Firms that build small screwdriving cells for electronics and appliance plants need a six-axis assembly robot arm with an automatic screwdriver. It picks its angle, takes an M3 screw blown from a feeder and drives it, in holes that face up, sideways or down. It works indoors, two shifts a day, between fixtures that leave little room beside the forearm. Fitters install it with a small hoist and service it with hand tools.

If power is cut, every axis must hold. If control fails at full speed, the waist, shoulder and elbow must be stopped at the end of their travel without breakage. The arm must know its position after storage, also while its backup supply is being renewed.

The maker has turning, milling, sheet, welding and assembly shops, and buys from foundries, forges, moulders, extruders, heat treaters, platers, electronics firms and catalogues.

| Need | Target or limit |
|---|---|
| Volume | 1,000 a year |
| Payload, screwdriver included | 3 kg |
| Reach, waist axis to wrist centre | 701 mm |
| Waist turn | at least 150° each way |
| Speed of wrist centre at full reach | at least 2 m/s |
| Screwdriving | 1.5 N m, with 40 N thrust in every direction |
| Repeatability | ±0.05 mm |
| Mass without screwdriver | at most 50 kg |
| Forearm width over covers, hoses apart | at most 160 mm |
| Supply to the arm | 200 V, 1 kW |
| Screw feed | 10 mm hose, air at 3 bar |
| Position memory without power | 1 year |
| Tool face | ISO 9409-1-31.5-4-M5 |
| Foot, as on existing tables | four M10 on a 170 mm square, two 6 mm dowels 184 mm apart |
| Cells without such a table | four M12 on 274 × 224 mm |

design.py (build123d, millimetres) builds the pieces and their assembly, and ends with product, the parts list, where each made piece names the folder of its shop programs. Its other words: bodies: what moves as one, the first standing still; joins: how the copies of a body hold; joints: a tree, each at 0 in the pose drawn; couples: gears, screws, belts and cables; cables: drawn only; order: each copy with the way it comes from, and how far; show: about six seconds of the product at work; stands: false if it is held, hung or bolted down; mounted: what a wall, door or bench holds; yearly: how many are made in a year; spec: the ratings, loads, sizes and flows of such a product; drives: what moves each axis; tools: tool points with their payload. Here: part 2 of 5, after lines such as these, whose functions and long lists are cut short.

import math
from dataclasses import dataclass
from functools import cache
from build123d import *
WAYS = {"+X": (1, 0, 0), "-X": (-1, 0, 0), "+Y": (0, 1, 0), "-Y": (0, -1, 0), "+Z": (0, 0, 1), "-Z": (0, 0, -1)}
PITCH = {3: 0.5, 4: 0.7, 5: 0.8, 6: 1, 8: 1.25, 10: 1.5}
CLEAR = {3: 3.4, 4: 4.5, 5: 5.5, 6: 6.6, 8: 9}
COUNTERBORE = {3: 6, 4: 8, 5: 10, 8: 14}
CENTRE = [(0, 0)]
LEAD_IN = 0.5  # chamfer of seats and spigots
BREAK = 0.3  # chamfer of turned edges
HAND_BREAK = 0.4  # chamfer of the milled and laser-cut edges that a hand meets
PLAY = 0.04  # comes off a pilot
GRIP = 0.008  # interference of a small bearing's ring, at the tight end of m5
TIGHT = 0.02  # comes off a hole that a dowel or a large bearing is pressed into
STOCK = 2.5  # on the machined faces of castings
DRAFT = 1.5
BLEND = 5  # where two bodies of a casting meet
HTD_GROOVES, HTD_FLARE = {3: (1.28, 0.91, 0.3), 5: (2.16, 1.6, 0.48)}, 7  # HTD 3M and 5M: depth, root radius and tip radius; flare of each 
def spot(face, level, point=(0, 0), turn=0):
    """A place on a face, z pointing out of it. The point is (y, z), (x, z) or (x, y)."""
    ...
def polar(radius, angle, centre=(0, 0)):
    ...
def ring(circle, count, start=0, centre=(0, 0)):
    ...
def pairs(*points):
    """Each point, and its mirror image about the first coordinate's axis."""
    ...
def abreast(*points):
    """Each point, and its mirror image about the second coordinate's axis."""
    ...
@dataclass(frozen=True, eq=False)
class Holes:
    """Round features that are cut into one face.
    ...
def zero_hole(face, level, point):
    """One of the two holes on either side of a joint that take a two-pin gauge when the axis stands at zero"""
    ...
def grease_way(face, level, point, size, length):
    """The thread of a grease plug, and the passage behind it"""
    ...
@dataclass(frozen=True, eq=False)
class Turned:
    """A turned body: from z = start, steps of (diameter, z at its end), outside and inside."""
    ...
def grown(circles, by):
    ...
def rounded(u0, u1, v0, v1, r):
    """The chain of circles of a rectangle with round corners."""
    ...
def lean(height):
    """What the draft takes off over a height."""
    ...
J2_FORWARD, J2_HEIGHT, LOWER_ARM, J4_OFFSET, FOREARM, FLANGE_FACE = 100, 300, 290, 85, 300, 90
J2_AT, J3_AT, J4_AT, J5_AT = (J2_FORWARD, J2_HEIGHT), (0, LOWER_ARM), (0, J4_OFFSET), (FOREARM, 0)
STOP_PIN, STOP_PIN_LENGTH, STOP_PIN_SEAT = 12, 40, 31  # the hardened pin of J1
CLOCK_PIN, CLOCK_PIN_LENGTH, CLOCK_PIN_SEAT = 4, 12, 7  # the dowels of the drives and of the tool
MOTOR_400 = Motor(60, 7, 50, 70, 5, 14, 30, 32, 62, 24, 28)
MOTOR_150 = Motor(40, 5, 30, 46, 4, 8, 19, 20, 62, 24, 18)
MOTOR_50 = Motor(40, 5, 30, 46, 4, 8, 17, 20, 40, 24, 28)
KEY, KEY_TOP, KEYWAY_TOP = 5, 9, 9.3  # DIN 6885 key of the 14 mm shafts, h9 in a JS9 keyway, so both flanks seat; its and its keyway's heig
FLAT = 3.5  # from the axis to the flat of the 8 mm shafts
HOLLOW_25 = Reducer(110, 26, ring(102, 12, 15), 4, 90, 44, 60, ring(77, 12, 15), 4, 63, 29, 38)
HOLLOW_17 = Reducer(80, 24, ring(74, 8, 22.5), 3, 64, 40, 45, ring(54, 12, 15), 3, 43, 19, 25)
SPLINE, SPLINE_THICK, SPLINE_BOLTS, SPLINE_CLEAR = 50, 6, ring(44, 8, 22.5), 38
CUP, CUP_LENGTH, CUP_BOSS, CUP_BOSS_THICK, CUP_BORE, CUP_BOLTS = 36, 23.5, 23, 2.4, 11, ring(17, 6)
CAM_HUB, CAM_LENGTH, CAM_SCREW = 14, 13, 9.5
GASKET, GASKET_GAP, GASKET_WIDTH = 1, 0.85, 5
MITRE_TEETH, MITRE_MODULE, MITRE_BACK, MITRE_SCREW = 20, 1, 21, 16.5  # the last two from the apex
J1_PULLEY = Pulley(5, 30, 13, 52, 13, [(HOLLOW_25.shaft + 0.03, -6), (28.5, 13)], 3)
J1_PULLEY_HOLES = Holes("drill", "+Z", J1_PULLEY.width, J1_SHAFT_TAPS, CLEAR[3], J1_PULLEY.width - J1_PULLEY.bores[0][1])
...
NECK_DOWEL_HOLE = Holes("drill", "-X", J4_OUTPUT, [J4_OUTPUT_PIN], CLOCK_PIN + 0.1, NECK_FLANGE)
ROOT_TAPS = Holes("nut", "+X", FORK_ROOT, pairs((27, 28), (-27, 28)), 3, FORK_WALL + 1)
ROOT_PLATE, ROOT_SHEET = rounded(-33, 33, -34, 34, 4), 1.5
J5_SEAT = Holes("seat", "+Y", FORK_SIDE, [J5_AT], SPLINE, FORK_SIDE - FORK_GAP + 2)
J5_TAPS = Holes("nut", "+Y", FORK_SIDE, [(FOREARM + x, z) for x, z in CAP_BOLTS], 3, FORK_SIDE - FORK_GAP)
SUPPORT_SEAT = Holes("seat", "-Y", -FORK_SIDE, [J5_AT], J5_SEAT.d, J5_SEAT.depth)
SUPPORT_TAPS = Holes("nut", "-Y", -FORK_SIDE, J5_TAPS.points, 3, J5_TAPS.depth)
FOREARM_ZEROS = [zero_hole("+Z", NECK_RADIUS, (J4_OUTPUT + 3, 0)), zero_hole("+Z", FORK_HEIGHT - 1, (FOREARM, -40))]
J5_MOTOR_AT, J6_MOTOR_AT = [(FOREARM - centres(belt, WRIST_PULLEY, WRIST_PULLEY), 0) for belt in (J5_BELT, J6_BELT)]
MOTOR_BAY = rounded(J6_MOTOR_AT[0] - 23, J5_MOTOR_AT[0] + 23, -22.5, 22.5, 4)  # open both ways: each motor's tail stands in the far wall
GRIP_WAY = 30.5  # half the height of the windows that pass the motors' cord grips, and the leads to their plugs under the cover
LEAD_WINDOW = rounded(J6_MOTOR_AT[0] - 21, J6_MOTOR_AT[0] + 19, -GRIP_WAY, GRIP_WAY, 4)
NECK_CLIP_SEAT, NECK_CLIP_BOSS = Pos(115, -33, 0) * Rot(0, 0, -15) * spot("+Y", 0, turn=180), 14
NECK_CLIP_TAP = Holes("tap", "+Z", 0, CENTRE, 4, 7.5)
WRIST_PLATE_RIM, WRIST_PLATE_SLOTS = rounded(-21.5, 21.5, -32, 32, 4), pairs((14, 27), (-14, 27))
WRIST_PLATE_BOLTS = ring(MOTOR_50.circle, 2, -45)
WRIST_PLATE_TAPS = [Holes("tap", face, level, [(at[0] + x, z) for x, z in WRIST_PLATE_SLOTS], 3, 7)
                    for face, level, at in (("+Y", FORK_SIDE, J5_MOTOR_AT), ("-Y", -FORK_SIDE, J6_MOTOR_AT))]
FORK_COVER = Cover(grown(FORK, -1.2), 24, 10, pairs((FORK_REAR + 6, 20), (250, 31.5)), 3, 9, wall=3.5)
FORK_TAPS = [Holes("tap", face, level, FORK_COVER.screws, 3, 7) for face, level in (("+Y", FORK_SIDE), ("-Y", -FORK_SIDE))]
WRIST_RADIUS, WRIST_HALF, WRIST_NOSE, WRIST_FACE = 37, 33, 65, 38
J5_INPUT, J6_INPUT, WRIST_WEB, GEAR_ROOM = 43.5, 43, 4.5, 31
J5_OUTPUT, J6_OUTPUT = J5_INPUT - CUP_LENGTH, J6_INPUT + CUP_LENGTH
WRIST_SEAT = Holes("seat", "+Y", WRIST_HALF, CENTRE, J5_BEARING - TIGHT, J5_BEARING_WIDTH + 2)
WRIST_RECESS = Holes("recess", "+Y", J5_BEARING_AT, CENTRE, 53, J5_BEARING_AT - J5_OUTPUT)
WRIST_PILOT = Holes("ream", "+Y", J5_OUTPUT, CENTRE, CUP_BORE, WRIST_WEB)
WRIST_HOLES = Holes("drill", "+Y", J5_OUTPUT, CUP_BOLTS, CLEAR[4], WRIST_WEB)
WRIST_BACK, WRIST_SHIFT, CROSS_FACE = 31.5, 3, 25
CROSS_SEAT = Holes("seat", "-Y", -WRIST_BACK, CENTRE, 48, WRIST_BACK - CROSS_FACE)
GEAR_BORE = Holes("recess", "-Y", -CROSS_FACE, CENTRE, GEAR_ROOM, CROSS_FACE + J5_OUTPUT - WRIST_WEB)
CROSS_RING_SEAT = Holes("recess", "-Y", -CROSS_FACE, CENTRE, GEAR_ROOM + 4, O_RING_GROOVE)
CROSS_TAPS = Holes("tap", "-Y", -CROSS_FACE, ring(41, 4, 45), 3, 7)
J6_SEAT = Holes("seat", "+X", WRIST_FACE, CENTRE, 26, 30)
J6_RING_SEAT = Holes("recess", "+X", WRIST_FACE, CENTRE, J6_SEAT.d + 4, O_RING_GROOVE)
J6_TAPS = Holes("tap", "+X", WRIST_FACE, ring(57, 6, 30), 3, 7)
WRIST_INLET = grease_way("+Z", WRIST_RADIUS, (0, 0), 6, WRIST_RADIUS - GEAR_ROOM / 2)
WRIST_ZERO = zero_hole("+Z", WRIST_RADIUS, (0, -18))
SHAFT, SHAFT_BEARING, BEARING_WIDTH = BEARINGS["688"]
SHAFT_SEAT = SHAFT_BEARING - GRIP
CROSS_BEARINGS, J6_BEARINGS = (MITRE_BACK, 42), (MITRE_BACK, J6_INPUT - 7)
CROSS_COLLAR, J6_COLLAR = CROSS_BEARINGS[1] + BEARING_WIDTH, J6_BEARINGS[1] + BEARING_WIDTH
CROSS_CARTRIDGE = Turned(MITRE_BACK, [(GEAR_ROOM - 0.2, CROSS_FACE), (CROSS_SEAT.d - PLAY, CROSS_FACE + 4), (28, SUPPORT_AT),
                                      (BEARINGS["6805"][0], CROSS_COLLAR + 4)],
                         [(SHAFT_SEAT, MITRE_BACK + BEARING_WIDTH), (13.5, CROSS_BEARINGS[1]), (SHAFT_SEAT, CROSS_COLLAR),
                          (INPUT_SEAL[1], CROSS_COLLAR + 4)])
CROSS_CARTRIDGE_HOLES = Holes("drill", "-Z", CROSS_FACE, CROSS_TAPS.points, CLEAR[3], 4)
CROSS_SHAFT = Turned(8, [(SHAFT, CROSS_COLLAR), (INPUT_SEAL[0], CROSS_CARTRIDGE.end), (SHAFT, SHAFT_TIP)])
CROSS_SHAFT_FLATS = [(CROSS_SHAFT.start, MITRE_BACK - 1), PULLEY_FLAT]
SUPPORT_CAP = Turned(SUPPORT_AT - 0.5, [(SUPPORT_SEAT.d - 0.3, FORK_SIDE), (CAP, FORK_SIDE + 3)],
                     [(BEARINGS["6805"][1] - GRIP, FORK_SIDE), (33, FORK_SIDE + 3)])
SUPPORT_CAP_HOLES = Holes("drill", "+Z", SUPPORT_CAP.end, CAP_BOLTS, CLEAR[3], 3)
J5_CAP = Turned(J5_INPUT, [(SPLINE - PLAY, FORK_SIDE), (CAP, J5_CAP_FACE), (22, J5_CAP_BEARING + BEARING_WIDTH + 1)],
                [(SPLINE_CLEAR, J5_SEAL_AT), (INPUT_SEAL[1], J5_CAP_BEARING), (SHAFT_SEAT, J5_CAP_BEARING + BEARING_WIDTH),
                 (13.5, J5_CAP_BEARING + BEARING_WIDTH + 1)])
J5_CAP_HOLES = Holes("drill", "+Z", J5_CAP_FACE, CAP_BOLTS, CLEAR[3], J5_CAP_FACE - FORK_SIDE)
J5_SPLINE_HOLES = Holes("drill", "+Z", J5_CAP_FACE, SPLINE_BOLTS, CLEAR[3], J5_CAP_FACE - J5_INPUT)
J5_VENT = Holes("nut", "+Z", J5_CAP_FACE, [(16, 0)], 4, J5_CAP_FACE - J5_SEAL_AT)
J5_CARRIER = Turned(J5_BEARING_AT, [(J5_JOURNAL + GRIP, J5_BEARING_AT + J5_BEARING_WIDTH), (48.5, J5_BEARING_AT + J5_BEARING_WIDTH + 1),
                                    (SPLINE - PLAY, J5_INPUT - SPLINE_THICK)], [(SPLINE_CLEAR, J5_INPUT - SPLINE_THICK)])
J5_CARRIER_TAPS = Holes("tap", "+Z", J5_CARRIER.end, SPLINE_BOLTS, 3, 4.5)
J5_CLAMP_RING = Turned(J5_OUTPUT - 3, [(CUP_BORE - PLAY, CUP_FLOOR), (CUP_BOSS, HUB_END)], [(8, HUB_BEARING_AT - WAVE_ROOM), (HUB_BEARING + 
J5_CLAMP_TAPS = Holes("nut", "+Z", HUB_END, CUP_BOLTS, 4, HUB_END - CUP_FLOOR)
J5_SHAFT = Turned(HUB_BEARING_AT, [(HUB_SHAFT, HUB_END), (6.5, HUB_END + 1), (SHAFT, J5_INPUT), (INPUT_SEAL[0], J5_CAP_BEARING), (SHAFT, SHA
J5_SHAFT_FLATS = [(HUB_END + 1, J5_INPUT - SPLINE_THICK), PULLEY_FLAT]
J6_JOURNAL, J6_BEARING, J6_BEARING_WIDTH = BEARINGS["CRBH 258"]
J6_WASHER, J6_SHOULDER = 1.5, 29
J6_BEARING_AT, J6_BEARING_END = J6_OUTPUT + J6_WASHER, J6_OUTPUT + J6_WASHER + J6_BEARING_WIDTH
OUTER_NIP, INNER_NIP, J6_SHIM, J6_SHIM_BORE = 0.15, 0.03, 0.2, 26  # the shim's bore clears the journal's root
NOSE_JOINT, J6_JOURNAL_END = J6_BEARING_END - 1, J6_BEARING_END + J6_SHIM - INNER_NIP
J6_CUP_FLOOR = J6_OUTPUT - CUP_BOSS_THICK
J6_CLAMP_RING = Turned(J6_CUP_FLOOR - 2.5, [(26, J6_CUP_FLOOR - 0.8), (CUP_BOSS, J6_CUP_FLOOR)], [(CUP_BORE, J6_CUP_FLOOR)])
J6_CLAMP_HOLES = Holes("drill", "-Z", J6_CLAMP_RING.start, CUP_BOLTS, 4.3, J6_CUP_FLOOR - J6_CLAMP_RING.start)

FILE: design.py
J6_CARTRIDGE = Turned(MITRE_BACK, [(J6_SEAT.d - PLAY, WRIST_FACE), (WRIST_NOSE, J6_INPUT + 1.5)],
                      [(SHAFT_SEAT, MITRE_BACK + BEARING_WIDTH), (13.5, J6_BEARINGS[1]), (SHAFT_SEAT, J6_INPUT - 1),
                       (SPLINE_CLEAR, J6_INPUT), (SPLINE, J6_INPUT + 1.5)])
J6_CARTRIDGE_HOLES = Holes("drill", "+Z", J6_CARTRIDGE.end, J6_TAPS.points, CLEAR[3], J6_CARTRIDGE.end - WRIST_FACE)
J6_SPLINE_TAPS = Holes("nut", "+Z", J6_INPUT, SPLINE_BOLTS, 3, J6_INPUT - WRIST_FACE)
J6_PASSAGES = Holes("drill", "+Z", J6_INPUT - 1, ring(21, 2, 90), 2.5, J6_INPUT - 1 - MITRE_BACK)
MITRE_SHAFT = Turned(8, [(SHAFT, J6_COLLAR), (10, J6_INPUT), (SHAFT, J6_INPUT + CAM_LENGTH)])
MITRE_SHAFT_FLATS = [(MITRE_SHAFT.start, MITRE_BACK - 1), (J6_INPUT + SPLINE_THICK, MITRE_SHAFT.end)]
FLANGE_SEAL = (40, 47, 4)
NOSE_CAP = Turned(J6_CARTRIDGE.end, [(WRIST_NOSE, NOSE_JOINT - OUTER_NIP)],
                  [(SPLINE, J6_INPUT + SPLINE_THICK + 4), (SPLINE_CLEAR, J6_BEARING_AT), (J6_BEARING - GRIP, NOSE_JOINT - OUTER_NIP)])
NOSE_CAP_HOLES = Holes("drill", "+Z", NOSE_CAP.end, J6_TAPS.points, CLEAR[3], NOSE_CAP.end - NOSE_CAP.start)
NOSE_VENT = grease_way("-X", -WRIST_NOSE / 2, (0, 60), 4, (WRIST_NOSE - SPLINE_CLEAR) / 2)
NOSE_RING = Turned(NOSE_JOINT, [(WRIST_NOSE, 82)], [(J6_BEARING, J6_BEARING_END), (36, J6_BEARING_END + 2), (FLANGE_SEAL[1], 82)])
NOSE_RING_HOLES = Holes("drill", "+Z", NOSE_RING.end, J6_TAPS.points, CLEAR[3], NOSE_RING.end - NOSE_RING.start, sunk=4)
NOSE_ZERO = zero_hole("-X", -WRIST_NOSE / 2, (0, NOSE_RING.end - 3.5))
# Tool flange to ISO 9409-1-31.5-4-M5: pilot 40 h8, recess 20 H7, pin hole 5 H7.
TOOL_FLANGE = Turned(J6_CUP_FLOOR - 2, [(CUP_BORE - PLAY, J6_BEARING_AT), (J6_JOURNAL + GRIP, J6_JOURNAL_END), (J6_SHOULDER, J6_BEARING_END + 2),
                                        (FLANGE_SEAL[0], FLANGE_FACE)], [(0, FLANGE_FACE - 5), (20, FLANGE_FACE)])
FLANGE_TAPS = Holes("tap", "+Z", FLANGE_FACE, ring(31.5, 4, 45), 5, 9)
FLANGE_PIN = Holes("ream", "+Z", FLANGE_FACE, [(0, 31.5 / 2)], 5, 6)
FLANGE_CUP_TAPS = Holes("tap", "-Z", J6_BEARING_AT, CUP_BOLTS, 4, 7.5)
FLANGE_ZERO = zero_hole("-X", -FLANGE_SEAL[0] / 2, (0, FLANGE_FACE - 4))


def guide_tube(unit, length, gap):
    """Lines a hollow shaft; its flange sits on the reducer's output pilot at z = 0."""
    return Turned(-length, [(unit.bore - gap, 0), (unit.pilot - 3, 3)], [(unit.bore - gap - 3, 3)])


def tube_holes(unit):
    return Holes("drill", "+Z", 3, ring(unit.pilot - 11, 3), CLEAR[3], 3)


J1_TUBE, J4_TUBE = guide_tube(HOLLOW_25, 82, 2.5), guide_tube(HOLLOW_17, 70, 1.5)

# ---------------------------------------------------------------- screwdriver

TOOL_AXIS, TOOL_HALF, TOOL_PLATE, TOOL_BOTTOM, TOOL_TOP = 148, 26, 10, -72, 92
TOOL_FRONT = FLANGE_FACE + TOOL_PLATE
TOOL_TAPER = [(-TOOL_HALF + 3, TOOL_BOTTOM + 15, 3), (-15, TOOL_BOTTOM + 3, 3), (15, TOOL_BOTTOM + 3, 3), (TOOL_HALF - 3, TOOL_BOTTOM + 15, 3)]
TOOL_PLATE_RIM = [*rounded(-TOOL_HALF, TOOL_HALF, TOOL_BOTTOM, TOOL_TOP, 6)[1:3], *TOOL_TAPER]
BLOCK_TOP, BLOCK_FRONT, HOLDER = 22, 172, 16
SPINDLE_NECK, QUILL, BIT, NOSE_TIP = 32, 20, 6, -200
STROKE, BIT_OUT = 70, 3  # drawn back, the bit clears the feed tube; run out, it stands proud of the nose
QUILL_END, QUILL_TOP = 16 - TOOL_TOP, 90  # drawn back, from the spindle's flange
TOOL_PILOT = Holes("spigot", "-X", FLANGE_FACE - 4, CENTRE, TOOL_FLANGE.inside[-1][0] - PLAY, 4)  # ISO 9409-1-31.5
TOOL_PLATE_HOLES = Holes("drill", "+X", TOOL_FRONT, FLANGE_TAPS.points, CLEAR[5], TOOL_PLATE, sunk=5.5)
TOOL_SLOT, TOOL_SLOT_DEPTH = [(0, FLANGE_PIN.points[0][1] + side) for side in (1, -1)], 4  # clocks the plate on the dowel
BLOCK_SCREWS = abreast((18, -26), (18, -42))
BLOCK_TAPS = Holes("nut", "+X", TOOL_FRONT, BLOCK_SCREWS, 5, TOOL_PLATE)
HOLDER_SCREWS = abreast((10, TOOL_TOP - HOLDER / 2))
HOLDER_PLATE_HOLES = Holes("drill", "-X", FLANGE_FACE, HOLDER_SCREWS, CLEAR[5], TOOL_PLATE)
# Two dowels each, one in a hole and one in a slot, keep the block's bore and the holder's seat in one line
BLOCK_PINS, HOLDER_PINS = [(-20, 16), (19, -54)], abreast((20, TOOL_TOP - HOLDER / 2))
BLOCK_DOWEL, HOLDER_DOWEL = [Holes("ream", "-X", TOOL_FRONT, pins[:1], CLOCK_PIN, CLOCK_PIN_SEAT) for pins in (BLOCK_PINS, HOLDER_PINS)]
BLOCK_PIN_SLOT, HOLDER_PIN_SLOT = [[polar(way, math.degrees(math.atan2(b[1] - a[1], b[0] - a[0])), b) for way in (1, -1)] for a, b in (BLOCK_PINS, HOLDER_PINS)]
TOOL_DOWELS = Holes("ream", "+X", TOOL_FRONT, BLOCK_PINS + HOLDER_PINS, CLOCK_PIN - TIGHT, 6)
BLOCK_RIM = [*rounded(-TOOL_HALF, TOOL_HALF, TOOL_BOTTOM, BLOCK_TOP, 3)[1:3], *TOOL_TAPER]
BLOCK_ACCESS = Holes("drill", "+X", BLOCK_FRONT, FLANGE_TAPS.points, 9, BLOCK_FRONT - TOOL_FRONT)  # the tool comes off its flange whole
BLOCK_SIDE_TAPS = Holes("tap", "+Y", TOOL_HALF, [(TOOL_AXIS, z) for z in (14, -1, -16)], 5, 5)
BLOCK_SLOT, BLOCK_SLOT_WIDTH, BLOCK_SLOT_DEPTH = -53, 5, 5
SIDE_GROOVE_RISE, SIDE_GROOVE_DEPTH = 20, 1.5  # the slot runs on across the block's side, rising toward the plate
SIDE_GROOVE = [polar(along, 180 - SIDE_GROOVE_RISE, (BLOCK_FRONT, BLOCK_SLOT)) for along in (-5, 82)]
BLOCK_HOLLOW = Holes("drill", "-Z", TOOL_BOTTOM, [(TOOL_FRONT + 16, 0)], 20, BLOCK_TOP - TOOL_BOTTOM)
BLOCK_HOLES = Holes("drill", "+X", BLOCK_FRONT, BLOCK_SCREWS, CLEAR[5], BLOCK_FRONT - TOOL_FRONT, sunk=50)
BLOCK_BORE = Holes("seat", "-Z", TOOL_BOTTOM, [(TOOL_AXIS, 0)], 22, BLOCK_TOP - TOOL_BOTTOM + 1)
NOSE_TAPS = Holes("tap", "-Z", TOOL_BOTTOM, ring(36, 2, 0, (TOOL_AXIS, 0)), 4, 9)
HOLDER_PLAN = [(TOOL_AXIS, 0, 32), (TOOL_FRONT + 3, TOOL_HALF - 3, 3), (TOOL_FRONT + 3, 3 - TOOL_HALF, 3)]
HOLDER_SEAT = Holes("seat", "+Z", TOOL_TOP, [(TOOL_AXIS, 0)], SPINDLE_NECK, HOLDER + 1)
HOLDER_HOLES = Holes("drill", "-Z", TOOL_TOP - HOLDER, ring(46, 4, 45, (TOOL_AXIS, 0)), CLEAR[4], HOLDER)
HOLDER_TAPS = Holes("tap", "-X", TOOL_FRONT, HOLDER_SCREWS, 5, 12)
# A steel set collar, DIN 705 A 20, is the sensor's target. With the bit drawn back it stands 1 before the sensor's face; it leaves that face
# in the first 3 of the stroke, before the bit reaches the feed tube, and runs on into a counterbore of the block
COLLAR, COLLAR_WIDTH, COLLAR_SCREW, COLLAR_TOP, SENSOR_GAP = 32, 14, 6, 54, 1
COLLAR_ROOM = Holes("recess", "+Z", BLOCK_TOP, BLOCK_BORE.points, COLLAR + 2, BLOCK_TOP - (COLLAR_TOP - COLLAR_WIDTH - STROKE) + 2)
SENSOR, SENSOR_AT = (TOOL_AXIS - COLLAR // 2 - SENSOR_GAP - TOOL_FRONT, 20, 24), (3, COLLAR_TOP - 2)  # tells the controller that the bit is drawn back
SENSOR_TAPS = Holes("tap", "-Z", 0, pairs((0, 7)), 3, 8)
SENSOR_HOLES = Holes("drill", "-X", FLANGE_FACE, [(SENSOR_AT[0] + y, SENSOR_AT[1] + z) for y, z in SENSOR_TAPS.points], CLEAR[3], TOOL_PLATE)
FEED_ANGLE, FEED_LENGTH, FEED_JOIN = 25, 58, -150
SPINDLE_TOP, HOSE, HOSE_PITCH, COUPLING = 325, 10, 11, (22, 50)
SPINDLE_BODY, SPINDLE_SEAMS = 63, (26, 44)  # the seams between the sections of its housing, from its flange
CLIP_EYES = [(20, 13), (20 + HOSE_PITCH, 13)]
CABLE_BOW = [(143, 8, 425), (108, 28, 495), (35, 50, 495), (0, 60, 425)]  # the spindle's cable above the tool, in the flange's frame
# The hose's way on the table, in the base's frame, and the step from there to the cable beside it
BIGHT = [(-200, -455, 25, -6, -11), (-290, -465, -10, 0, -12), (-600, -465, -10, 0, -12), (-685, -385, -10, -12, 0),
         (-600, -305, -10, 0, 12), (-310, -305, -10, 0, 12), (-235, -275, -8, -18, 10)]


# ---------------------------------------------------------------- modelling helpers

def tangents(circles):
    """The straight runs of a belt laid anticlockwise round (u, v, radius); a negative radius is hollow."""
    runs = []
    for (u0, v0, r0), (u1, v1, r1) in zip(circles, circles[1:] + circles[:1]):
        normal = math.degrees(math.atan2(v1 - v0, u1 - u0) - math.acos((r0 - r1) / math.hypot(u1 - u0, v1 - v0)))
        runs.append((polar(r0, normal, (u0, v0)), polar(r1, normal, (u1, v1))))
    return runs


def outline(circles):
    """The face inside a chain of circles and their tangents."""
    runs, edges = tangents(circles), []
    for (a, b), (c, _) in zip(runs, runs[1:] + runs[:1]):
        edges += [Edge.make_line(a, b), Edge.make_tangent_arc(b, Vector(b) - Vector(a), c)]
    return Face(Wire(edges))


def upright(circles, axis, start, end, draft=0, edge=0):
    """An outline drawn out along an axis from start to end, narrowing by its draft, its far edge rounded."""
    plane = Plane(spot({"X": "+X", "Y": "-Y", "Z": "+Z"}[axis], start))
    way = Vector(WAYS[("+" if end > start else "-") + axis])
    with BuildPart() as body:
        extrude(outline(circles), amount=abs(end - start), taper=draft)
        if edge:
            fillet(body.faces().sort_by(Axis.Z)[-1].edges(), edge)
    solid = body.part if way.dot(plane.z_dir) > 0 else body.part.mirror(Plane.XY)
    return solid.moved(Location(plane))


def pillow(circles, half, edge=0):
    """A side outline drawn out to both sides of the parting plane y = 0."""
    return upright(circles, "Y", 0, half, DRAFT, edge) + upright(circles, "Y", 0, -half, DRAFT, edge)


def rod(axis, d, start, end, at=(0, 0), draft=0):
    """A cylinder along an axis, or a cone that narrows from start to end."""
    plane, length = Plane(spot(("+" if end > start else "-") + axis, start, at)), abs(end - start)
    if draft:
        return Solid.make_cone(d / 2, d / 2 - length * math.tan(math.radians(draft)), length, plane)
    return Solid.make_cylinder(d / 2, length, plane)


def block(xs, ys, zs):
    return Solid.make_box(*(abs(b - a) for a, b in (xs, ys, zs)), Plane((min(xs), min(ys), min(zs))))


def spun(points, radii=None):
    """A profile of (radius, z), revolved about z; radii rounds the corners that it lists by index."""
    with BuildPart() as body:
        with BuildSketch(Plane.XZ) as profile:
            with BuildLine():
                Polyline(*points, close=True)
            make_face()
            for k, radius in (radii or {}).items():
                fillet(profile.vertices().sort_by_distance(points[k])[0], radius)
        revolve(axis=Axis.Z)
    return body.part


def turned(sizes, edge=BREAK):
    """The solid of a Turned."""
    return spun(sizes.contour(False, edge) + sizes.contour(True, edge)[::-1])


def tube(outside, inside, start, end, edge=0):
    return turned(Turned(start, [(outside, end)], [(inside, end)] if inside else ()), edge)


def cutter(holes):
    """What one of the holes takes away, its mouth on z = 0. Threads are plain, at the major diameter."""
    r, depth, top, kind = holes.d / 2, holes.depth, holes.over, holes.kind
    if kind == "spigot":
        return spun([(0, top), (0, 0), (r - LEAD_IN, 0), (r, -LEAD_IN), (r, -depth), (r + holes.around, -depth), (r + holes.around, top)])
    if kind == "tap":
        core, bottom = r - PITCH[holes.d] / 2, -depth - 2 * PITCH[holes.d]
        wall = [(r, 0), (r, -depth), (core, -depth), (core, bottom), (0, bottom - 0.36 * core)]
    elif kind == "ream":
        wall = [(r, 0), (r, -depth - 1), (0, -depth - 1 - 0.36 * r)]
    elif kind == "seat":
        wall = [(r + LEAD_IN, 0), (r, -LEAD_IN), (r, -depth), (0, -depth)]
    elif kind == "recess":
        wall = [(r, top), (r, -depth), (0, -depth)]
    else:
        head = COUNTERBORE[holes.screw] / 2 if holes.sunk else 0
        mouth = [(head, top), (head, -holes.sunk), (r, -holes.sunk)] if head else [(r, 0)]
        wall = [*mouth, (r, -depth - 1), (0, -depth - 1)]
    return spun([(0, wall[0][1]), *wall])


def cut(*features):
    """Cuts Holes into the part that is being built."""
    for holes in features:
        tool = cutter(holes)
        add([tool.moved(spot(holes.face, holes.level, p)) for p in holes.points], mode=Mode.SUBTRACT)


def face_off(face, level):
    """Takes the casting's stock off one whole face of the part that is being built."""
    split(bisect_by=Plane(spot(face, level)), keep=Keep.BOTTOM)


def break_edges(builder, face, level, bores=()):
    """Chamfers the square edges round a cut face, and the mouths of the bores of these diameters in it."""
    plane = Plane(spot(face, level))
    flats = [flat for flat in builder.faces().filter_by(plane) if abs(plane.to_local_coords(flat.center()).Z) < 0.01]
    rim = max(flats, key=lambda flat: flat.outer_wire().length).outer_wire()

    def square(edge):
        wall = next(side for side in builder.faces() if side not in flats and edge in side.edges())
        return wall.normal_at(edge @ 0.5).dot(plane.z_dir) < 0.4 and not builder.part.is_inside(edge @ 0.5 + plane.z_dir * 0.1 - wall.normal_at(edge @ 0.5) * 0.1)

    mouths = [edge for flat in flats for hole in flat.inner_wires() for edge in hole.edges().filter_by(GeomType.CIRCLE) if round(2 * edge.radius, 1) in bores]
    chamfer([*rim.edges().filter_by(square), *mouths], HAND_BREAK)


def end_stock(face, level):
    """Leaves stock on an end of the casting that is being built, with draft to both sides of the parting plane y = 0."""
    for side in (1, -1):
        split(bisect_by=Plane(spot(face, level, turn=90 * (face[1] == "Z")) * Pos(0, 0, STOCK + 1) * Rot(0, side * 1.1, 0)), keep=Keep.BOTTOM)


def blend(builder, solid, radius=BLEND):
    """Adds a body to a casting, with a fillet all along their seam."""
    add(solid)
    fillet(builder.edges(Select.NEW), radius)


def take(*solids):
    add(list(solids), mode=Mode.SUBTRACT)


# ---------------------------------------------------------------- castings
# Each has a skin (its outside, with stock) and a core (its inside, with the core prints).

@cache
def base_skin():
    with BuildPart() as skin:
        add(upright(BASE_PLAN, "Z", -STOCK, BASE_HEIGHT + STOCK, DRAFT))
        blend(skin, upright(rounded(-FOOT / 2 - 1, FOOT / 2 + 1, -FOOT / 2 - 1, FOOT / 2 + 1, 16), "Z", -STOCK, FOOT_HEIGHT, 3, 3), 3)
        split(bisect_by=Plane((BOX_REAR, 0, BASE_HEIGHT - BOX_SLOPE), z_dir=(-1, 0, 1)), keep=Keep.BOTTOM)
        floor = DECK_TOP - 2
        well = spun([(0, DECK_TOP + STOCK), (46, DECK_TOP + STOCK), (49, floor), (WELL_RADIUS - 2, floor),
                     (WELL_RADIUS, BASE_HEIGHT + 5), (0, BASE_HEIGHT + 5)], {3: 6})
        take(well - upright(grown(J1_POCKET, J1_POCKET_WALL), "Z", floor - 1, J1_POCKET_TOP, DRAFT, 2))
        take(upright(J1_POCKET, "Z", J1_POCKET_FLOOR, BASE_HEIGHT + 5, -DRAFT), upright(J1_SOCKET, "Z", J1_SOCKET_FLOOR, J1_POCKET_FLOOR + 1, -DRAFT))
    return skin.part


@cache
def base_core():
    under, radius = DECK_TOP - 2 - BASE_WALL, BASE_RADIUS - BASE_WALL - 1
    with BuildPart() as core:
        add(upright(rounded(BOX_REAR + 12, -60, BASE_WALL + 2 - BOX_HALF, BOX_HALF - BASE_WALL - 2, 8), "Z",
                    BASE_WALL + 1, BASE_HEIGHT - BASE_WALL - 2, DRAFT, 6))
        take(block((PIVOT_WALL, 0), (-BOX_HALF, BOX_HALF), (under, BASE_HEIGHT)))
        add(spun([(0, -25), (BOTTOM_OPENING / 2, -25), (BOTTOM_OPENING / 2, BASE_FLOOR), (radius, BASE_FLOOR), (radius - 1, under), (47, under),
                  (44, DECK_UNDERSIDE.level), (0, DECK_UNDERSIDE.level)], {3: 5, 4: 5}))
        add(rod("Z", DECK_SEAT.d - 2 * STOCK, DECK_UNDERSIDE.level - 1, DECK_TOP + 18))
        add(upright(REAR_OPENING, "X", BOX_REAR + 20, BOX_REAR - 25))
    return core.part


def make_base():
    with BuildPart() as base:
        add(base_skin())
        take(base_core())
        face_off("-Z", 0)
        face_off("+Z", BASE_HEIGHT)
        face_off("-X", BOX_REAR)
        break_edges(base, "-Z", 0)
        break_edges(base, "+Z", BASE_HEIGHT)
        cut(BOTTOM_RECESS, DECK_UNDERSIDE, DECK_FACE, DECK_SEAT, ANCHOR_FACES, EARTH_FACE)
        cut(ANCHOR_HOLES, BASE_DOWEL, BOTTOM_TAPS, DECK_HOLES, REAR_TAPS, EARTH_TAP, PIVOT_HOLE, BASE_ZERO)
        with BuildSketch():
            SlotArc(Edge.make_line(*BASE_SLOT), BASE_DOWEL.d)
        extrude(amount=BASE_DOWEL.depth, mode=Mode.SUBTRACT)
    return base.part


def trunnion_blank(at, diameter):
    """The cable side of a barrel, as cast."""
    r, end, tip = diameter / 2, BARREL_END, CHEEK_GAP + TRUNNION_LENGTH + STOCK
    neck = TRUNNION / 2 + STOCK + 1
    return spun([(0, 30), (r, 30), (r - lean(end - 30), end), (neck, end), (neck - 0.5, tip), (0, tip)], {2: 3}).moved(spot("-Y", 0, at))


def trunnion_core(at, diameter):
    """The room in a barrel's end, and the cables' way out through its trunnion."""
    r, bore = diameter / 2, TRUNNION_BORE / 2 - STOCK
    return spun([(0, 20), (r, 20), (r, BARREL_INSIDE), (bore + 5, BARREL_INSIDE), (bore, BARREL_INSIDE + 4), (bore, 110), (0, 110)],
                {2: 6}).moved(spot("-Y", 0, at))


def feed_rib(at, angle, radius, end):
    """A rib along the inside of a barrel's wall, and its foot, which runs across the barrel's end to the trunnion."""
    place = Pos(at[0], 0, at[1]) * Rot(0, -angle, 0)
    return [place * upright(rounded(inner, radius, -FEED_RIB / 2, FEED_RIB / 2, 3), "Y", -BARREL_END - 1, to)
            for inner, to in ((radius - FEED_RIB, end), (TRUNNION_BORE / 2 - 1, FEED_RIB_FOOT - BARREL_INSIDE))]


def cover_opening(cover, start, end):
    """The opening that a cover closes, with a boss left under each screw."""
    with BuildPart() as opening:
        add(upright(grown(cover.rim, -GASKET_WIDTH - 1), "Z", start, end))
        take(*[rod("Z", 3.5 * cover.screw, start, end, at) for at in cover.screws])
    return opening.part


@cache
def turret_skin():
    with BuildPart() as top_stock:
        add(rod("Z", 2 * DRUM_RADIUS, DRUM_TOP - 5, DRUM_TOP + 5))
        end_stock("+Z", DRUM_TOP)
    with BuildPart() as skin:
        add(rod("Z", 2 * DRUM_RADIUS, J1_INPUT - 5, DRUM_TOP + 1))
        blend(skin, pillow(SHOULDER, SHOULDER_HALF, SHOULDER_EDGE), 2 * BLEND)
        blend(skin, trunnion_blank(J2_AT, 2 * SHOULDER_RADIUS - 3))
        add(top_stock.part)
        add(spun([(0, J1_INPUT), (SKIRT_RADIUS, J1_INPUT), (SKIRT_RADIUS, SKIRT_TOP), (DRUM_RADIUS + 3, SKIRT_TOP + 2.5),
                  (DRUM_RADIUS - 1, SKIRT_TOP + 12), (0, SKIRT_TOP + 12)], {2: 3, 3: 5}))
        end_stock("-Z", SKIRT_Z)
        add(rod("Z", TURRET_HUB + 2 * STOCK, J1_INPUT - 5, SKIRT_Z))
        end_stock("-Z", J1_INPUT)
        add(upright(J2_LUG, "Y", J2_LUG_ROOT, J2_LUG_TOP, DRAFT))
        take(rod("Y", J2_RING + 4, J2_END.level, 80, J2_AT, -DRAFT))
    return skin.part


@cache
def turret_core():
    inside, deck = DRUM_RADIUS - TURRET_WALL, DRUM_TOP - 8
    with BuildPart() as core:
        add(spun([(0, TURRET_FLOOR), (inside, TURRET_FLOOR), (inside, deck), (0, deck)], {1: 6, 2: 5}))
        add(pillow(grown(SHOULDER, -TURRET_WALL), SHOULDER_HALF - TURRET_WALL, SHOULDER_EDGE - TURRET_WALL))
        take(rod("Y", J2_RING + 4 + 2 * TURRET_WALL, J2_FACE - 18, 80, J2_AT))
        take(*[rod("Z", 13, J1_PLATE_FACES.level, TURRET_FLOOR - 1, at, -2) for at in J1_PLATE_POSTS])
        take(rod("Z", 26, SKIRT_Z + STOP_PIN_SEAT + 7, TURRET_FLOOR - 1, J1_PIN_HOLE.points[0], -5))
        take(rod("Z", 14, TURRET_CLIP_TAP.level, TURRET_FLOOR - 1, TURRET_CLIP_TAP.points[0], -3))
        take(rod("Z", 20, LIFT_TAP.level - LIFT_TAP.depth, LIFT_FACE.level, LIFT_FACE.points[0], -5))
        take(*[rod("Z", 3.5 * HOOD.screw + 2, DRUM_TOP - 16, DRUM_TOP, at) for at in HOOD.screws])
        add(cover_opening(HOOD, deck - 10, DRUM_TOP + 20) - [rod("Z", 3.5 * HOOD.screw + 2, DRUM_TOP - 16, deck, at) for at in HOOD.screws])
        add(rod("Z", J1_SEAT.d - 2 * STOCK, TURRET_FLOOR + 1, J1_INPUT - 28))
        add(rod("Y", J2_SPIGOT - 2 * STOCK, J2_FACE - J2_SEAT.depth + 1, 70, J2_AT))
        add(trunnion_core(J2_AT, 2 * (SHOULDER_RADIUS - TURRET_WALL) - 5))
        take(*feed_rib(J2_AT, 90, SHOULDER_RADIUS, J2_FACE - J2_SEAT.depth + 3))
    return core.part


def make_turret():
    with BuildPart() as turret:
        add(turret_skin())
        take(turret_core())
        face_off("-Z", J1_INPUT)
        take(upright(HOOD_FACE, "Z", DRUM_TOP, DRUM_TOP + 20))
        cut(J1_HUB, J1_SEAT, J1_PLATE_FACES, J2_END, J2_SEAT, J2_TRUNNION, J2_LINER_SEAT, J2_UNDERCUT, LIFT_FACE)
        break_edges(turret, "-Z", SKIRT_Z)
        break_edges(turret, "+Z", DRUM_TOP)
        cut(J1_TAPS, J1_PIN_HOLE, J1_PLATE_TAPS, HOOD_TAPS, J2_TAPS, J2_DOWEL, TURRET_CLIP_TAP, LIFT_TAP, *TURRET_ZEROS)
        take(*[flank.place * cutter(J2_BUFFER_TAP) for flank in J2_FLANKS])
    return turret.part

@cache
def lower_arm_skin():
    with BuildPart() as skin:
        add(upright(CHEEK, "Y", CHEEK_SPLIT, CHEEK_OUTSIDE, DRAFT, CHEEK_EDGE))
        add(upright(CHEEK, "Y", CHEEK_SPLIT, CHEEK_GAP - STOCK, DRAFT, 6))
        for lug, top in ((HEEL, HEEL_OUTSIDE), (DOG_BOSS, DOG_BOSS_TOP)):
            add([upright(lug, "Y", CHEEK_SPLIT, end, DRAFT, 3) for end in (top, CHEEK_GAP - STOCK)])
        take(*[rod("Y", r.d - 2 * STOCK, r.level - STOCK - 1, r.level + r.depth - STOCK, r.points[0], 5) for r in ARM_RECESSES])
        take(*[rod("Y", r.d - 2 * STOCK, r.level + 1, r.level - r.depth + STOCK, r.points[0], 5) for r in ARM_HEAD_ROOMS])
    return skin.part


@cache
def lower_arm_core():
    inside = grown(CHEEK, -CHEEK_WALL)
    with BuildPart() as core:
        add(upright(inside, "Y", CHEEK_SPLIT, CHEEK_OUTSIDE - CHEEK_WALL, DRAFT, CHEEK_EDGE - CHEEK_WALL))
        add(upright(inside, "Y", CHEEK_SPLIT, CHEEK_GAP + CHEEK_WALL, DRAFT, 3))
        take(*[rod("Y", d, CHEEK_GAP, CHEEK_OUTSIDE, at) for d, at in ((102, (0, 0)), (94, J3_AT))])
        take(upright([(*TIE_AT[0], 13), (-50, 50, 20), (-26, 40, 13)], "Y", CHEEK_GAP, CHEEK_OUTSIDE))
        take(upright([(*DOG_AT, 17), (50, LOWER_ARM - 30, 20), (22, LOWER_ARM - 30, 14)], "Y", CHEEK_GAP, CHEEK_OUTSIDE))
        add([rod("Y", CORE_HOLES.d - 2 * STOCK, CHEEK_SPLIT, CHEEK_GAP - 20, at) for at in CORE_HOLES.points])
    return core.part.solids().sort_by(SortBy.VOLUME)[-1]


def make_lower_arm():
    with BuildPart() as arm:
        add(lower_arm_skin())
        take(lower_arm_core())
        face_off("-Y", CHEEK_GAP)
        cut(*ARM_RECESSES, *ARM_SEATS, *ARM_RING_SEATS, *ARM_HEAD_ROOMS, CORE_HOLES, ARM_TIE_FACE, ARM_TIE_SEAT, PRY_NOTCH)
        break_edges(arm, "-Y", CHEEK_GAP, [recess.d for recess in ARM_RECESSES])
        break_edges(arm, "+Y", CHEEK_OUTSIDE, [ARM_HEAD_ROOMS[0].d])
        take(upright(DOG_POCKET, "Y", DOG_TAP.level, CHEEK_GAP))
        cut(*ARM_HOLES, GREASE_TAPS, ARM_TIE_HOLE, DOG_TAP, *ARM_ZEROS)
    return arm.part


@cache
def support_cheek_skin():
    top = -CHEEK_SPLIT - STOCK
    with BuildPart() as skin:
        add(upright(CHEEK, "Y", top, -CHEEK_GAP, DRAFT, 4))
        take(*[rod("Y", CHEEK_OPENING + 1, 1 - CHEEK_GAP, top - 1, seat.points[0], 2) for seat in CHEEK_SEATS])
    return skin.part


def support_cheek_core():
    return upright(grown(CHANNEL, 1), "Y", -CHEEK_SPLIT - 15, -CHANNEL_FLOOR, 3, 3)


def make_support_cheek():
    with BuildPart() as cheek:
        add(support_cheek_skin())
        take(support_cheek_core())
        face_off("-Y", -CHEEK_SPLIT)
        cut(*CHEEK_SEATS, CHEEK_TIE_FACE, CHEEK_TIE_HOLE, CHEEK_TAPS, CLAMP_TAPS, CHEEK_EARTH_TAP)
    return cheek.part


@cache
def elbow_housing_skin():
    with BuildPart() as skin:
        add(pillow(TOWER, TOWER_HALF, TOWER_EDGE))
        blend(skin, trunnion_blank((0, 0), 2 * ELBOW_RADIUS - 2))
        blend(skin, rod("Y", 2 * ELBOW_RADIUS - 2, 30, BARREL_FACE + STOCK, draft=1))
        blend(skin, rod("X", 2 * NOSE_RADIUS, J4_INPUT, NOSE_FACE + 5, J4_AT), 4)
        add(upright(J3_LUG, "Y", J3_LUG_ROOT, BARREL_FACE + STOCK, DRAFT))
        end_stock("-X", TOWER_REAR)
        end_stock("+X", NOSE_FACE)
    return skin.part


@cache
def elbow_housing_core():
    rim = TOWER_REAR + 14
    with BuildPart() as core:
        add(pillow(grown(TOWER, -ELBOW_WALL), TOWER_HALF - ELBOW_WALL, TOWER_EDGE - ELBOW_WALL))
        split(bisect_by=Plane(spot("-X", TOWER_REAR - 22)), keep=Keep.BOTTOM)
        add(trunnion_core((0, 0), 2 * (ELBOW_RADIUS - ELBOW_WALL) - 4))
        take(rod("X", 2 * NOSE_RADIUS - 1, J4_INPUT - J4_WALL, 70, J4_AT), rod("Y", 2 * ELBOW_RADIUS, J3_FACE - 16, 70))
        take(*[rod("X", 13, J4_PLATE_FACES.level, 30, at, -2) for at in J4_PLATE_POSTS])
        take(*[rod("X", 12, ELBOW_CLIP_TAPS.level, 30, at, -2) for at in ELBOW_CLIP_TAPS.points])
        take(*[rod("X", 14, TOWER_REAR - STOCK - 1, rim, at) for at in ELBOW_COVER.screws])
        take(upright(PORT_PAD, "Z", PORT_LEVEL - ELBOW_WALL, TOWER_TOP))
        add(rod("Y", J3_RING_BORE, 20, J3_FACE + STOCK) - [rod("Y", 12, J3_FACE - 16, 60, at) for at in J3_TAPS.points + J3_DOWEL.points])
        take(*feed_rib((0, 0), 0, ELBOW_RADIUS, J3_FACE + STOCK))
        add(rod("Y", J3_SEAT.d - 2 * FEED_PAD, J3_FACE + STOCK, 95))
        add(rod("X", J4_SEAT.d - 2 * STOCK, 0, J4_INPUT + STOCK, J4_AT))
        add(rod("X", J4_BORE.d - 2 * STOCK, J4_INPUT + STOCK, NOSE_FACE + 25, J4_AT))
    return core.part.solids().sort_by(SortBy.VOLUME)[-1]


def make_elbow_housing():
    with BuildPart() as housing:
        add(elbow_housing_skin())
        take(elbow_housing_core())
        face_off("-X", TOWER_REAR)
        face_off("+Y", BARREL_FACE)
        cut(NOSE_END, J3_SEAT, J3_TRUNNION, J3_LINER_SEAT, J3_UNDERCUT, J4_BORE, J4_SEAT, J4_PLATE_FACES, *PORT_FACES, USER_SOCKET, AIR_OUTLETS)
        take(*[upright(pocket, "Y", J3_POCKET_FLOOR, BARREL_FACE) for pocket in J3_POCKETS])
        cut(CLIP_FACE, J3_TAPS, J4_TAPS, J4_PLATE_TAPS, ELBOW_TAPS, CLIP_TAP, ELBOW_CLIP_TAPS, J3_DOWEL, J3_VENT_HOLE, *ELBOW_ZEROS)
    return housing.part


@cache
def forearm_skin():
    with BuildPart() as skin:
        add(pillow(FORK, FORK_SIDE + STOCK))
        neck = [(0, NECK_START - 5), (NECK_RADIUS, NECK_START - 5), (NECK_RADIUS, NECK_END), (FORK_HEIGHT - 3, NECK_END + 70), (0, NECK_END + 70)]
        blend(skin, spun(neck, {2: 200}).moved(spot("+X", 0)))
        end_stock("-X", NECK_START)
    return skin.part


@cache
def forearm_core():
    inside, bay = NECK_RADIUS - NECK_WALL, FORK_HEIGHT - FORK_WALL
    back, mouth = NECK_BACK.level, NECK_SEAT.d / 2 - STOCK
    with BuildPart() as core:
        add(upright(rounded(1 - FORK_GAP, FORK_GAP - 1, -bay, bay, 5), "X", FORK_REAR + 12, FORK_ROOT - FORK_WALL))
        add(spun([(0, NECK_START - 25), (mouth, NECK_START - 25), (mouth, back), (NECK_BACK.d / 2 - 1, back),
                  (NECK_BACK.d / 2 + 2, back - STOCK - 1), (inside, back - STOCK - 1), (inside, NECK_END - 5),
                  (bay - 2.5, NECK_END + 55), (0, NECK_END + 55)]).moved(spot("+X", 0)))
        take(NECK_CLIP_SEAT * rod("Z", NECK_CLIP_BOSS, 0, -8, draft=-5))
        add(upright(ROOT_OPENING, "X", NECK_END + 55, FORK_ROOT + 1))
        add(upright(rounded(FORK_ROOT, FOREARM + 60, -FORK_GAP, FORK_GAP, 2), "Z", -55, 55))
        add(upright(MOTOR_BAY, "Y", -65, 65))
        for side, (x, _) in ((1, J5_MOTOR_AT), (-1, J6_MOTOR_AT)):
            add(upright(rounded(x - 9, x + 9, -GRIP_WAY, GRIP_WAY, 4), "Y", 25 * side, 65 * side))
        add(upright(LEAD_WINDOW, "Y", 25, 65))
        add(rod("Y", J5_SEAT.d - 2 * STOCK, -65, 65, J5_AT))
    return core.part


def make_forearm():
    with BuildPart() as forearm:
        add(forearm_skin())
        take(forearm_core())
        face_off("-X", NECK_START)
        face_off("+Y", FORK_SIDE)
        face_off("-Y", -FORK_SIDE)
        cut(NECK_RECESS, NECK_SEAT, NECK_BACK, J5_SEAT, SUPPORT_SEAT)
        cut(NECK_HOLES, NECK_DOWEL_HOLE, ROOT_TAPS, J5_TAPS, SUPPORT_TAPS, *WRIST_PLATE_TAPS, *FORK_TAPS, *FOREARM_ZEROS)
        take(NECK_CLIP_SEAT * cutter(NECK_CLIP_TAP))
    return forearm.part


@cache
def wrist_housing_skin():
    r, half = WRIST_RADIUS, WRIST_HALF + STOCK
    with BuildPart() as skin:
        add(spun([(0, -half), (r - lean(half), -half), (r, 0), (r - lean(half), half), (0, half)], {1: 8, 3: 8}).moved(spot("+Y", 0)))
        add(rod("X", WRIST_NOSE, 0, WRIST_FACE + 5))
        end_stock("+X", WRIST_FACE)
        take(rod("Y", WRIST_RECESS.d - 2 * STOCK, half + 1, J5_OUTPUT + STOCK, draft=5))
    return skin.part


@cache
def wrist_housing_core():
    gears, seat, web = GEAR_ROOM / 2 - STOCK, CROSS_SEAT.d / 2 - STOCK, J5_OUTPUT - WRIST_WEB - STOCK
    with BuildPart() as core:
        add(spun([(0, -55), (seat, -55), (seat, -CROSS_FACE - STOCK), (gears, -CROSS_FACE - STOCK), (gears, web), (0, web)], {4: 2}).moved(spot("+Y", 0)))
        add(rod("X", J6_SEAT.d - 2 * STOCK, 0, WRIST_FACE + 22))
    return core.part


def make_wrist_housing():
    with BuildPart() as housing:
        add(wrist_housing_skin())
        take(wrist_housing_core())
        face_off("+X", WRIST_FACE)
        face_off("+Y", WRIST_HALF)
        face_off("-Y", -WRIST_BACK)
        cut(WRIST_SEAT, WRIST_RECESS, CROSS_SEAT, GEAR_BORE, CROSS_RING_SEAT, J6_SEAT, J6_RING_SEAT)
        cut(WRIST_PILOT, WRIST_HOLES, CROSS_TAPS, J6_TAPS, *WRIST_INLET, WRIST_ZERO)
    return housing.part


def cover_skin(cover):
    return upright(cover.rim, "Z", -STOCK, cover.depth, DRAFT, cover.edge)


def cover_core(cover):
    """The room in a cover, with a boss left round each screw."""
    with BuildPart() as room:
        add(upright(grown(cover.rim, -cover.wall), "Z", -STOCK, cover.depth - cover.wall, DRAFT, cover.edge - cover.wall))
        take(*[rod("Z", COUNTERBORE[cover.screw] + 4.5, -STOCK, cover.depth, at, -DRAFT) for at in cover.screws])
    return room.part


def cover_piece(cover):
    with BuildPart() as piece:
        add(cover_skin(cover))
        take(cover_core(cover))
        face_off("-Z", 0)
        break_edges(piece, "-Z", 0)
        cut(cover.holes)
    return piece.part


def make_turret_cover():
    return cover_piece(HOOD)


def make_cheek_cover():
    with BuildPart() as cover:
        add(cover_piece(CHEEK_COVER))
        counterbores = cover.faces().filter_by(GeomType.CYLINDER).filter_by(lambda face: face.radius == COUNTERBORE[CHEEK_COVER.screw] / 2)
        chamfer(counterbores.edges().filter_by_position(Axis.Z, CHEEK_COVER.seat + 1, CHEEK_COVER.depth).filter_by(GeomType.LINE, reverse=True), HAND_BREAK)
    return cover.part


def make_elbow_cover():
    return cover_piece(ELBOW_COVER)


def make_forearm_cover():
    return cover_piece(FORK_COVER)


# ---------------------------------------------------------------- turned pieces

def lathe_piece(sizes, *holes):
    with BuildPart() as piece:
        add(turned(sizes))
        cut(*holes)
    return piece.part


def make_j2_motor_flange():
    return lathe_piece(J2_FLANGE, MOTOR_TAPS, J2_FLANGE_HOLES, *J2_FLANGE_FITTINGS, *J2_VENT)


def make_j3_motor_flange():
    return lathe_piece(J3_FLANGE, MOTOR_TAPS, J3_FLANGE_HOLES, *J3_FLANGE_FITTINGS, *J3_VENT)


def make_arm_tie():
    return lathe_piece(ARM_TIE, *TIE_TAPS)


def make_j1_guide_tube():
    return lathe_piece(J1_TUBE, tube_holes(HOLLOW_25))


def make_j4_guide_tube():
    return lathe_piece(J4_TUBE, tube_holes(HOLLOW_17))


def make_j5_input_cap():
    return lathe_piece(J5_CAP, J5_CAP_HOLES, J5_SPLINE_HOLES, J5_VENT)


def make_j5_carrier():
    return lathe_piece(J5_CARRIER, J5_CARRIER_TAPS)


def make_j5_clamp_ring():
    return lathe_piece(J5_CLAMP_RING, J5_CLAMP_TAPS)


def make_j6_clamp_ring():
    return lathe_piece(J6_CLAMP_RING, J6_CLAMP_HOLES)


def make_trunnion_liner():
    with BuildPart() as liner:
        add(turned(LINER))
        add(spun([*BARB_RAMP, *[(r, BARB_BACK) for r, _ in BARB_RAMP[::-1]]]))
    return liner.part


def make_support_cap():
    return lathe_piece(SUPPORT_CAP, SUPPORT_CAP_HOLES)


def make_cross_cartridge():
    return lathe_piece(CROSS_CARTRIDGE, CROSS_CARTRIDGE_HOLES)


def make_j6_cartridge():
    return lathe_piece(J6_CARTRIDGE, J6_CARTRIDGE_HOLES, J6_SPLINE_TAPS, J6_PASSAGES)


def make_nose_cap():
    return lathe_piece(NOSE_CAP, NOSE_CAP_HOLES, *NOSE_VENT)


def make_nose_ring():
    return lathe_piece(NOSE_RING, NOSE_RING_HOLES, NOSE_ZERO)


def make_tool_flange():
    return lathe_piece(TOOL_FLANGE, FLANGE_CUP_TAPS, FLANGE_TAPS, FLANGE_PIN, FLANGE_ZERO)


def flatted_shaft(sizes, flats):
    with BuildPart() as shaft:
        add(turned(sizes))
        take(*[block((FLAT, SHAFT), (-SHAFT, SHAFT), span) for span in flats])
    return shaft.part


def make_mitre_shaft():
    return flatted_shaft(MITRE_SHAFT, MITRE_SHAFT_FLATS)


def make_cross_shaft():
    return flatted_shaft(CROSS_SHAFT, CROSS_SHAFT_FLATS)


def make_j5_input_shaft():
    return flatted_shaft(J5_SHAFT, J5_SHAFT_FLATS)


def groove_section(pulley):
    bottom, foot, top, crest = pulley.groove
    _, root, tip = HTD_GROOVES[pulley.pitch]
    with BuildSketch() as section:
        with BuildLine():
            RadiusArc(bottom, foot, root)
            Line(foot, top)
            RadiusArc(top, crest, -tip)
            Polyline(crest, (pulley.hub / 2, crest[1]), (pulley.hub / 2, 0))
            mirror(about=Plane.XZ)
        make_face()
    return section.sketch


def pulley_piece(pulley, *holes, keyed=False):
    groove = groove_section(pulley)
    with BuildPart() as piece:
        add(turned(pulley.blank))
        with BuildSketch():
            with PolarLocations(0, pulley.teeth, start_angle=180 / pulley.teeth):
                add(groove)
        extrude(amount=pulley.width, mode=Mode.SUBTRACT)
        if keyed:
            take(block((0, KEYWAY_TOP), (-KEY / 2, KEY / 2), (-pulley.hub_length, pulley.width)))
        for angle in pulley.screw_angles:
            take(rod("X", pulley.screw, 0, pulley.hub, (0, pulley.screw_z)).rotate(Axis.Z, angle))
        cut(*holes)
    return piece.part


def make_j1_pulley():
    return pulley_piece(J1_PULLEY, J1_PULLEY_HOLES)


def make_j1_motor_pulley():
    return pulley_piece(J1_MOTOR_PULLEY, keyed=True)


def make_j4_pulley():
    return pulley_piece(J4_PULLEY)


def make_j4_motor_pulley():
    return pulley_piece(J4_MOTOR_PULLEY)


def make_wrist_pulley():
    return pulley_piece(WRIST_PULLEY)


# ---------------------------------------------------------------- sheet pieces

def flat_piece(rim, thickness, holes=(), windows=()):
    """A flat piece on z = 0. holes: (diameter, points); windows: outlines."""
    with BuildPart() as piece:
        with BuildSketch():
            add(outline(rim)) if len(rim) > 1 else Circle(rim[0][2])
            for window in windows:
                add(outline(window), mode=Mode.SUBTRACT)
            for d, points in holes:
                with Locations(*points):
                    Circle(d / 2, mode=Mode.SUBTRACT)
        extrude(amount=thickness)
    return piece.part


def motor_plate(motor, rim, slots, screw, angle=0, bolts=None):
    """Its slots let the motor slide 1.5 each way, to tension the belt."""
    slots = [[(*polar(way, angle, at), CLEAR[screw] / 2 + 0.1) for way in (-1.5, 1.5)] for at in slots]
    return flat_piece(rim, MOTOR_PLATE, [(motor.pilot + 0.3, CENTRE), (motor.screw, bolts or motor.bolts)], slots)


def make_j1_motor_plate():
    return motor_plate(MOTOR_400, J1_PLATE_RIM, J1_PLATE_SLOTS, 5)


def make_j4_motor_plate():
    return motor_plate(MOTOR_150, J4_PLATE_RIM, J4_PLATE_SLOTS, 4, J4_MOTOR_ANGLE)

def make_wrist_motor_plate():
    return motor_plate(MOTOR_50, WRIST_PLATE_RIM, WRIST_PLATE_SLOTS, 3, bolts=WRIST_PLATE_BOLTS)


def connector_bolts():
    return [(y + u, z + v) for y, z in CONNECTORS for u, v in CONNECTOR_BOLTS]


def shelf_bolts():
    return [(y, SHELF_Z + z) for y, z in SHELF_BOLTS]


def make_connector_plate():
    w, h = (size / 2 + 0.3 for size in CONNECTOR_WINDOW)
    holes = [(CLEAR[4], REAR_TAPS.points), (AIR_HOLE + 0.3, AIR_INLETS), (3, connector_bolts() + shelf_bolts())]
    return flat_piece(CONNECTOR_PLATE, PANEL_SHEET, holes, [rounded(y - w, y + w, z - h, z + h, 1) for y, z in CONNECTORS])


def make_table_plate():
    with BuildPart() as plate:
        add(flat_piece(TABLE, TABLE_THICK, [(holes.d, holes.points) for holes in (TABLE_TAPS, TABLE_DOWELS, TABLE_HOLES)]))
        break_edges(plate, "+Z", TABLE_THICK, [TABLE_HOLES.d])
        break_edges(plate, "-Z", 0, [TABLE_HOLES.d])
    return plate.part


def make_bottom_plate():
    return flat_piece([(0, 0, BOTTOM_RECESS.d / 2 - 1)], PLATE, [(CLEAR[4], BOTTOM_TAPS.points)])


def make_j1_stop_rocker():
    """Its outline, with y up."""
    shank, tip = ROCKER_SHANK / 2, ROCKER_TIP / 2
    side = [(shank, PIVOT_Z), (shank, J1_POCKET_TOP - 1), (tip, J1_POCKET_TOP + 2), (tip, ROCKER_TOP)]
    with BuildPart() as rocker:
        with BuildSketch() as profile:
            Polygon(*side, *[(-x, y) for x, y in side[::-1]], align=None)
            with Locations((0, PIVOT_Z)):
                Circle(shank)
            fillet(profile.vertices().filter_by(lambda corner: corner.Y == side[2][1]), 3)
        extrude(amount=ROCKER_THICK)
        cut(ROCKER_HOLE)
    return rocker.part


def make_j6_bearing_washer():
    return flat_piece([(0, 0, J6_SHOULDER / 2)], J6_WASHER, [(CUP_BORE + 0.2, CENTRE), (CLEAR[4], CUP_BOLTS)])


def make_fork_plate():
    return flat_piece(ROOT_PLATE, ROOT_SHEET, [(CLEAR[3], ROOT_TAPS.points)])


def make_cable_clamp():
    return flat_piece([(way * (CLAMP_BOLT - 1.5), 0, 5) for way in (-1, 1)], PLATE, [(CLEAR[3], abreast((CLAMP_BOLT, 0)))])


def shelf_points():
    """Where the board's standoffs and the cell clip's screws stand on the shelf."""
    return [(BOARD_AT[0] + x, BOARD_AT[1] + y) for x, y in BOARD_HOLES], [(CELLS_AT[0] + x, CELLS_AT[1]) for _, x in CELL_CLIP_BOLTS]


def make_battery_shelf():
    t, (standoffs, clip) = SHELF_SHEET, shelf_points()
    with BuildPart() as shelf:
        with BuildSketch(Plane.XZ) as section:
            Polygon((0, 0), (SHELF_LENGTH, 0), (SHELF_LENGTH, t), (t, t), (t, SHELF_LEG), (0, SHELF_LEG), align=None)
            fillet(section.vertices().sort_by_distance((0, 0, 0))[0], 2 * t)
            fillet(section.vertices().sort_by_distance((t, t, 0))[0], t)
        extrude(amount=SHELF_HALF, both=True)
        take(*[block((0, 3 * t), (side * SHELF_LEG_HALF, side * SHELF_HALF), (0, SHELF_LEG)) for side in (1, -1)])
        take(*[rod("X", CLEAR[3], -1, t + 1, at) for at in SHELF_BOLTS])
        take(*[rod("Z", STANDOFF_HOLE, -1, t + 1, at) for at in standoffs + clip], rod("Z", CLINCH_HOLE, -1, t + 1, BASE_CLIP_AT))
    return shelf.part


def gasket_piece(cover):
    with BuildPart() as gasket:
        with BuildSketch() as face:
            add(outline(grown(cover.rim, -0.2)))
            add(outline(grown(cover.rim, -cover.wall - 0.2)), mode=Mode.SUBTRACT)
            with Locations(*cover.screws):
                Circle(cover.screw + 2)
                Circle(CLEAR[cover.screw] / 2, mode=Mode.SUBTRACT)
            add(outline(grown(cover.rim, -0.2)), mode=Mode.INTERSECT)
        extrude(amount=GASKET)
    return gasket.part


def make_turret_gasket():
    return gasket_piece(HOOD)


def make_cheek_gasket():
    return gasket_piece(CHEEK_COVER)


def make_elbow_gasket():
    return gasket_piece(ELBOW_COVER)


def make_forearm_gasket():
    return gasket_piece(FORK_COVER)


def make_connector_gasket():
    return flat_piece(CONNECTOR_PLATE, GASKET, [(CLEAR[4], REAR_TAPS.points)], [grown(REAR_OPENING, 0.5)])


def make_battery_board():
    return flat_piece(rounded(-BOARD[0] / 2, BOARD[0] / 2, -BOARD[1] / 2, BOARD[1] / 2, 2), BOARD_THICK, [(3.2, BOARD_HOLES)])


# ---------------------------------------------------------------- milled pieces; the screwdriver's mount is in the flange's frame

def make_j3_stop_dog():
    with BuildPart() as dog:
        extrude(outline(grown(DOG, -DOG_PLAY / 2)), amount=DOG_HEIGHT)
        cut(DOG_HOLE)
    return dog.part


def pin_slot(level, ends, width, depth):
    """What a slot for a dowel takes out of a face that looks toward the flange."""
    return upright([(*at, width / 2) for at in ends], "X", level, level + depth)


def make_tool_plate():
    with BuildPart() as plate:
        add(upright(TOOL_PLATE_RIM, "X", FLANGE_FACE, TOOL_FRONT))
        add(tube(TOOL_PILOT.d, 0, -TOOL_PILOT.depth - 2, 0, LEAD_IN).moved(TOOL_PILOT.places()[0]))
        cut(TOOL_PLATE_HOLES, BLOCK_TAPS, HOLDER_PLATE_HOLES, TOOL_DOWELS, SENSOR_HOLES)
        take(pin_slot(FLANGE_FACE, TOOL_SLOT, FLANGE_PIN.d, TOOL_SLOT_DEPTH))
    return plate.part


def make_guide_block():
    with BuildPart() as guide:
        add(upright(BLOCK_RIM, "X", TOOL_FRONT, BLOCK_FRONT))
        take(block((BLOCK_FRONT - BLOCK_SLOT_DEPTH, BLOCK_FRONT), (-TOOL_HALF, TOOL_HALF), [BLOCK_SLOT + way * BLOCK_SLOT_WIDTH / 2 for way in (1, -1)]))
        take(upright([(*end, BLOCK_SLOT_WIDTH / 2) for end in SIDE_GROOVE], "Y", TOOL_HALF, TOOL_HALF - SIDE_GROOVE_DEPTH))
        cut(BLOCK_HOLLOW, BLOCK_BORE, COLLAR_ROOM, BLOCK_HOLES, BLOCK_ACCESS, BLOCK_DOWEL, BLOCK_SIDE_TAPS, NOSE_TAPS)
        take(pin_slot(TOOL_FRONT, BLOCK_PIN_SLOT, CLOCK_PIN, CLOCK_PIN_SEAT))
    return guide.part
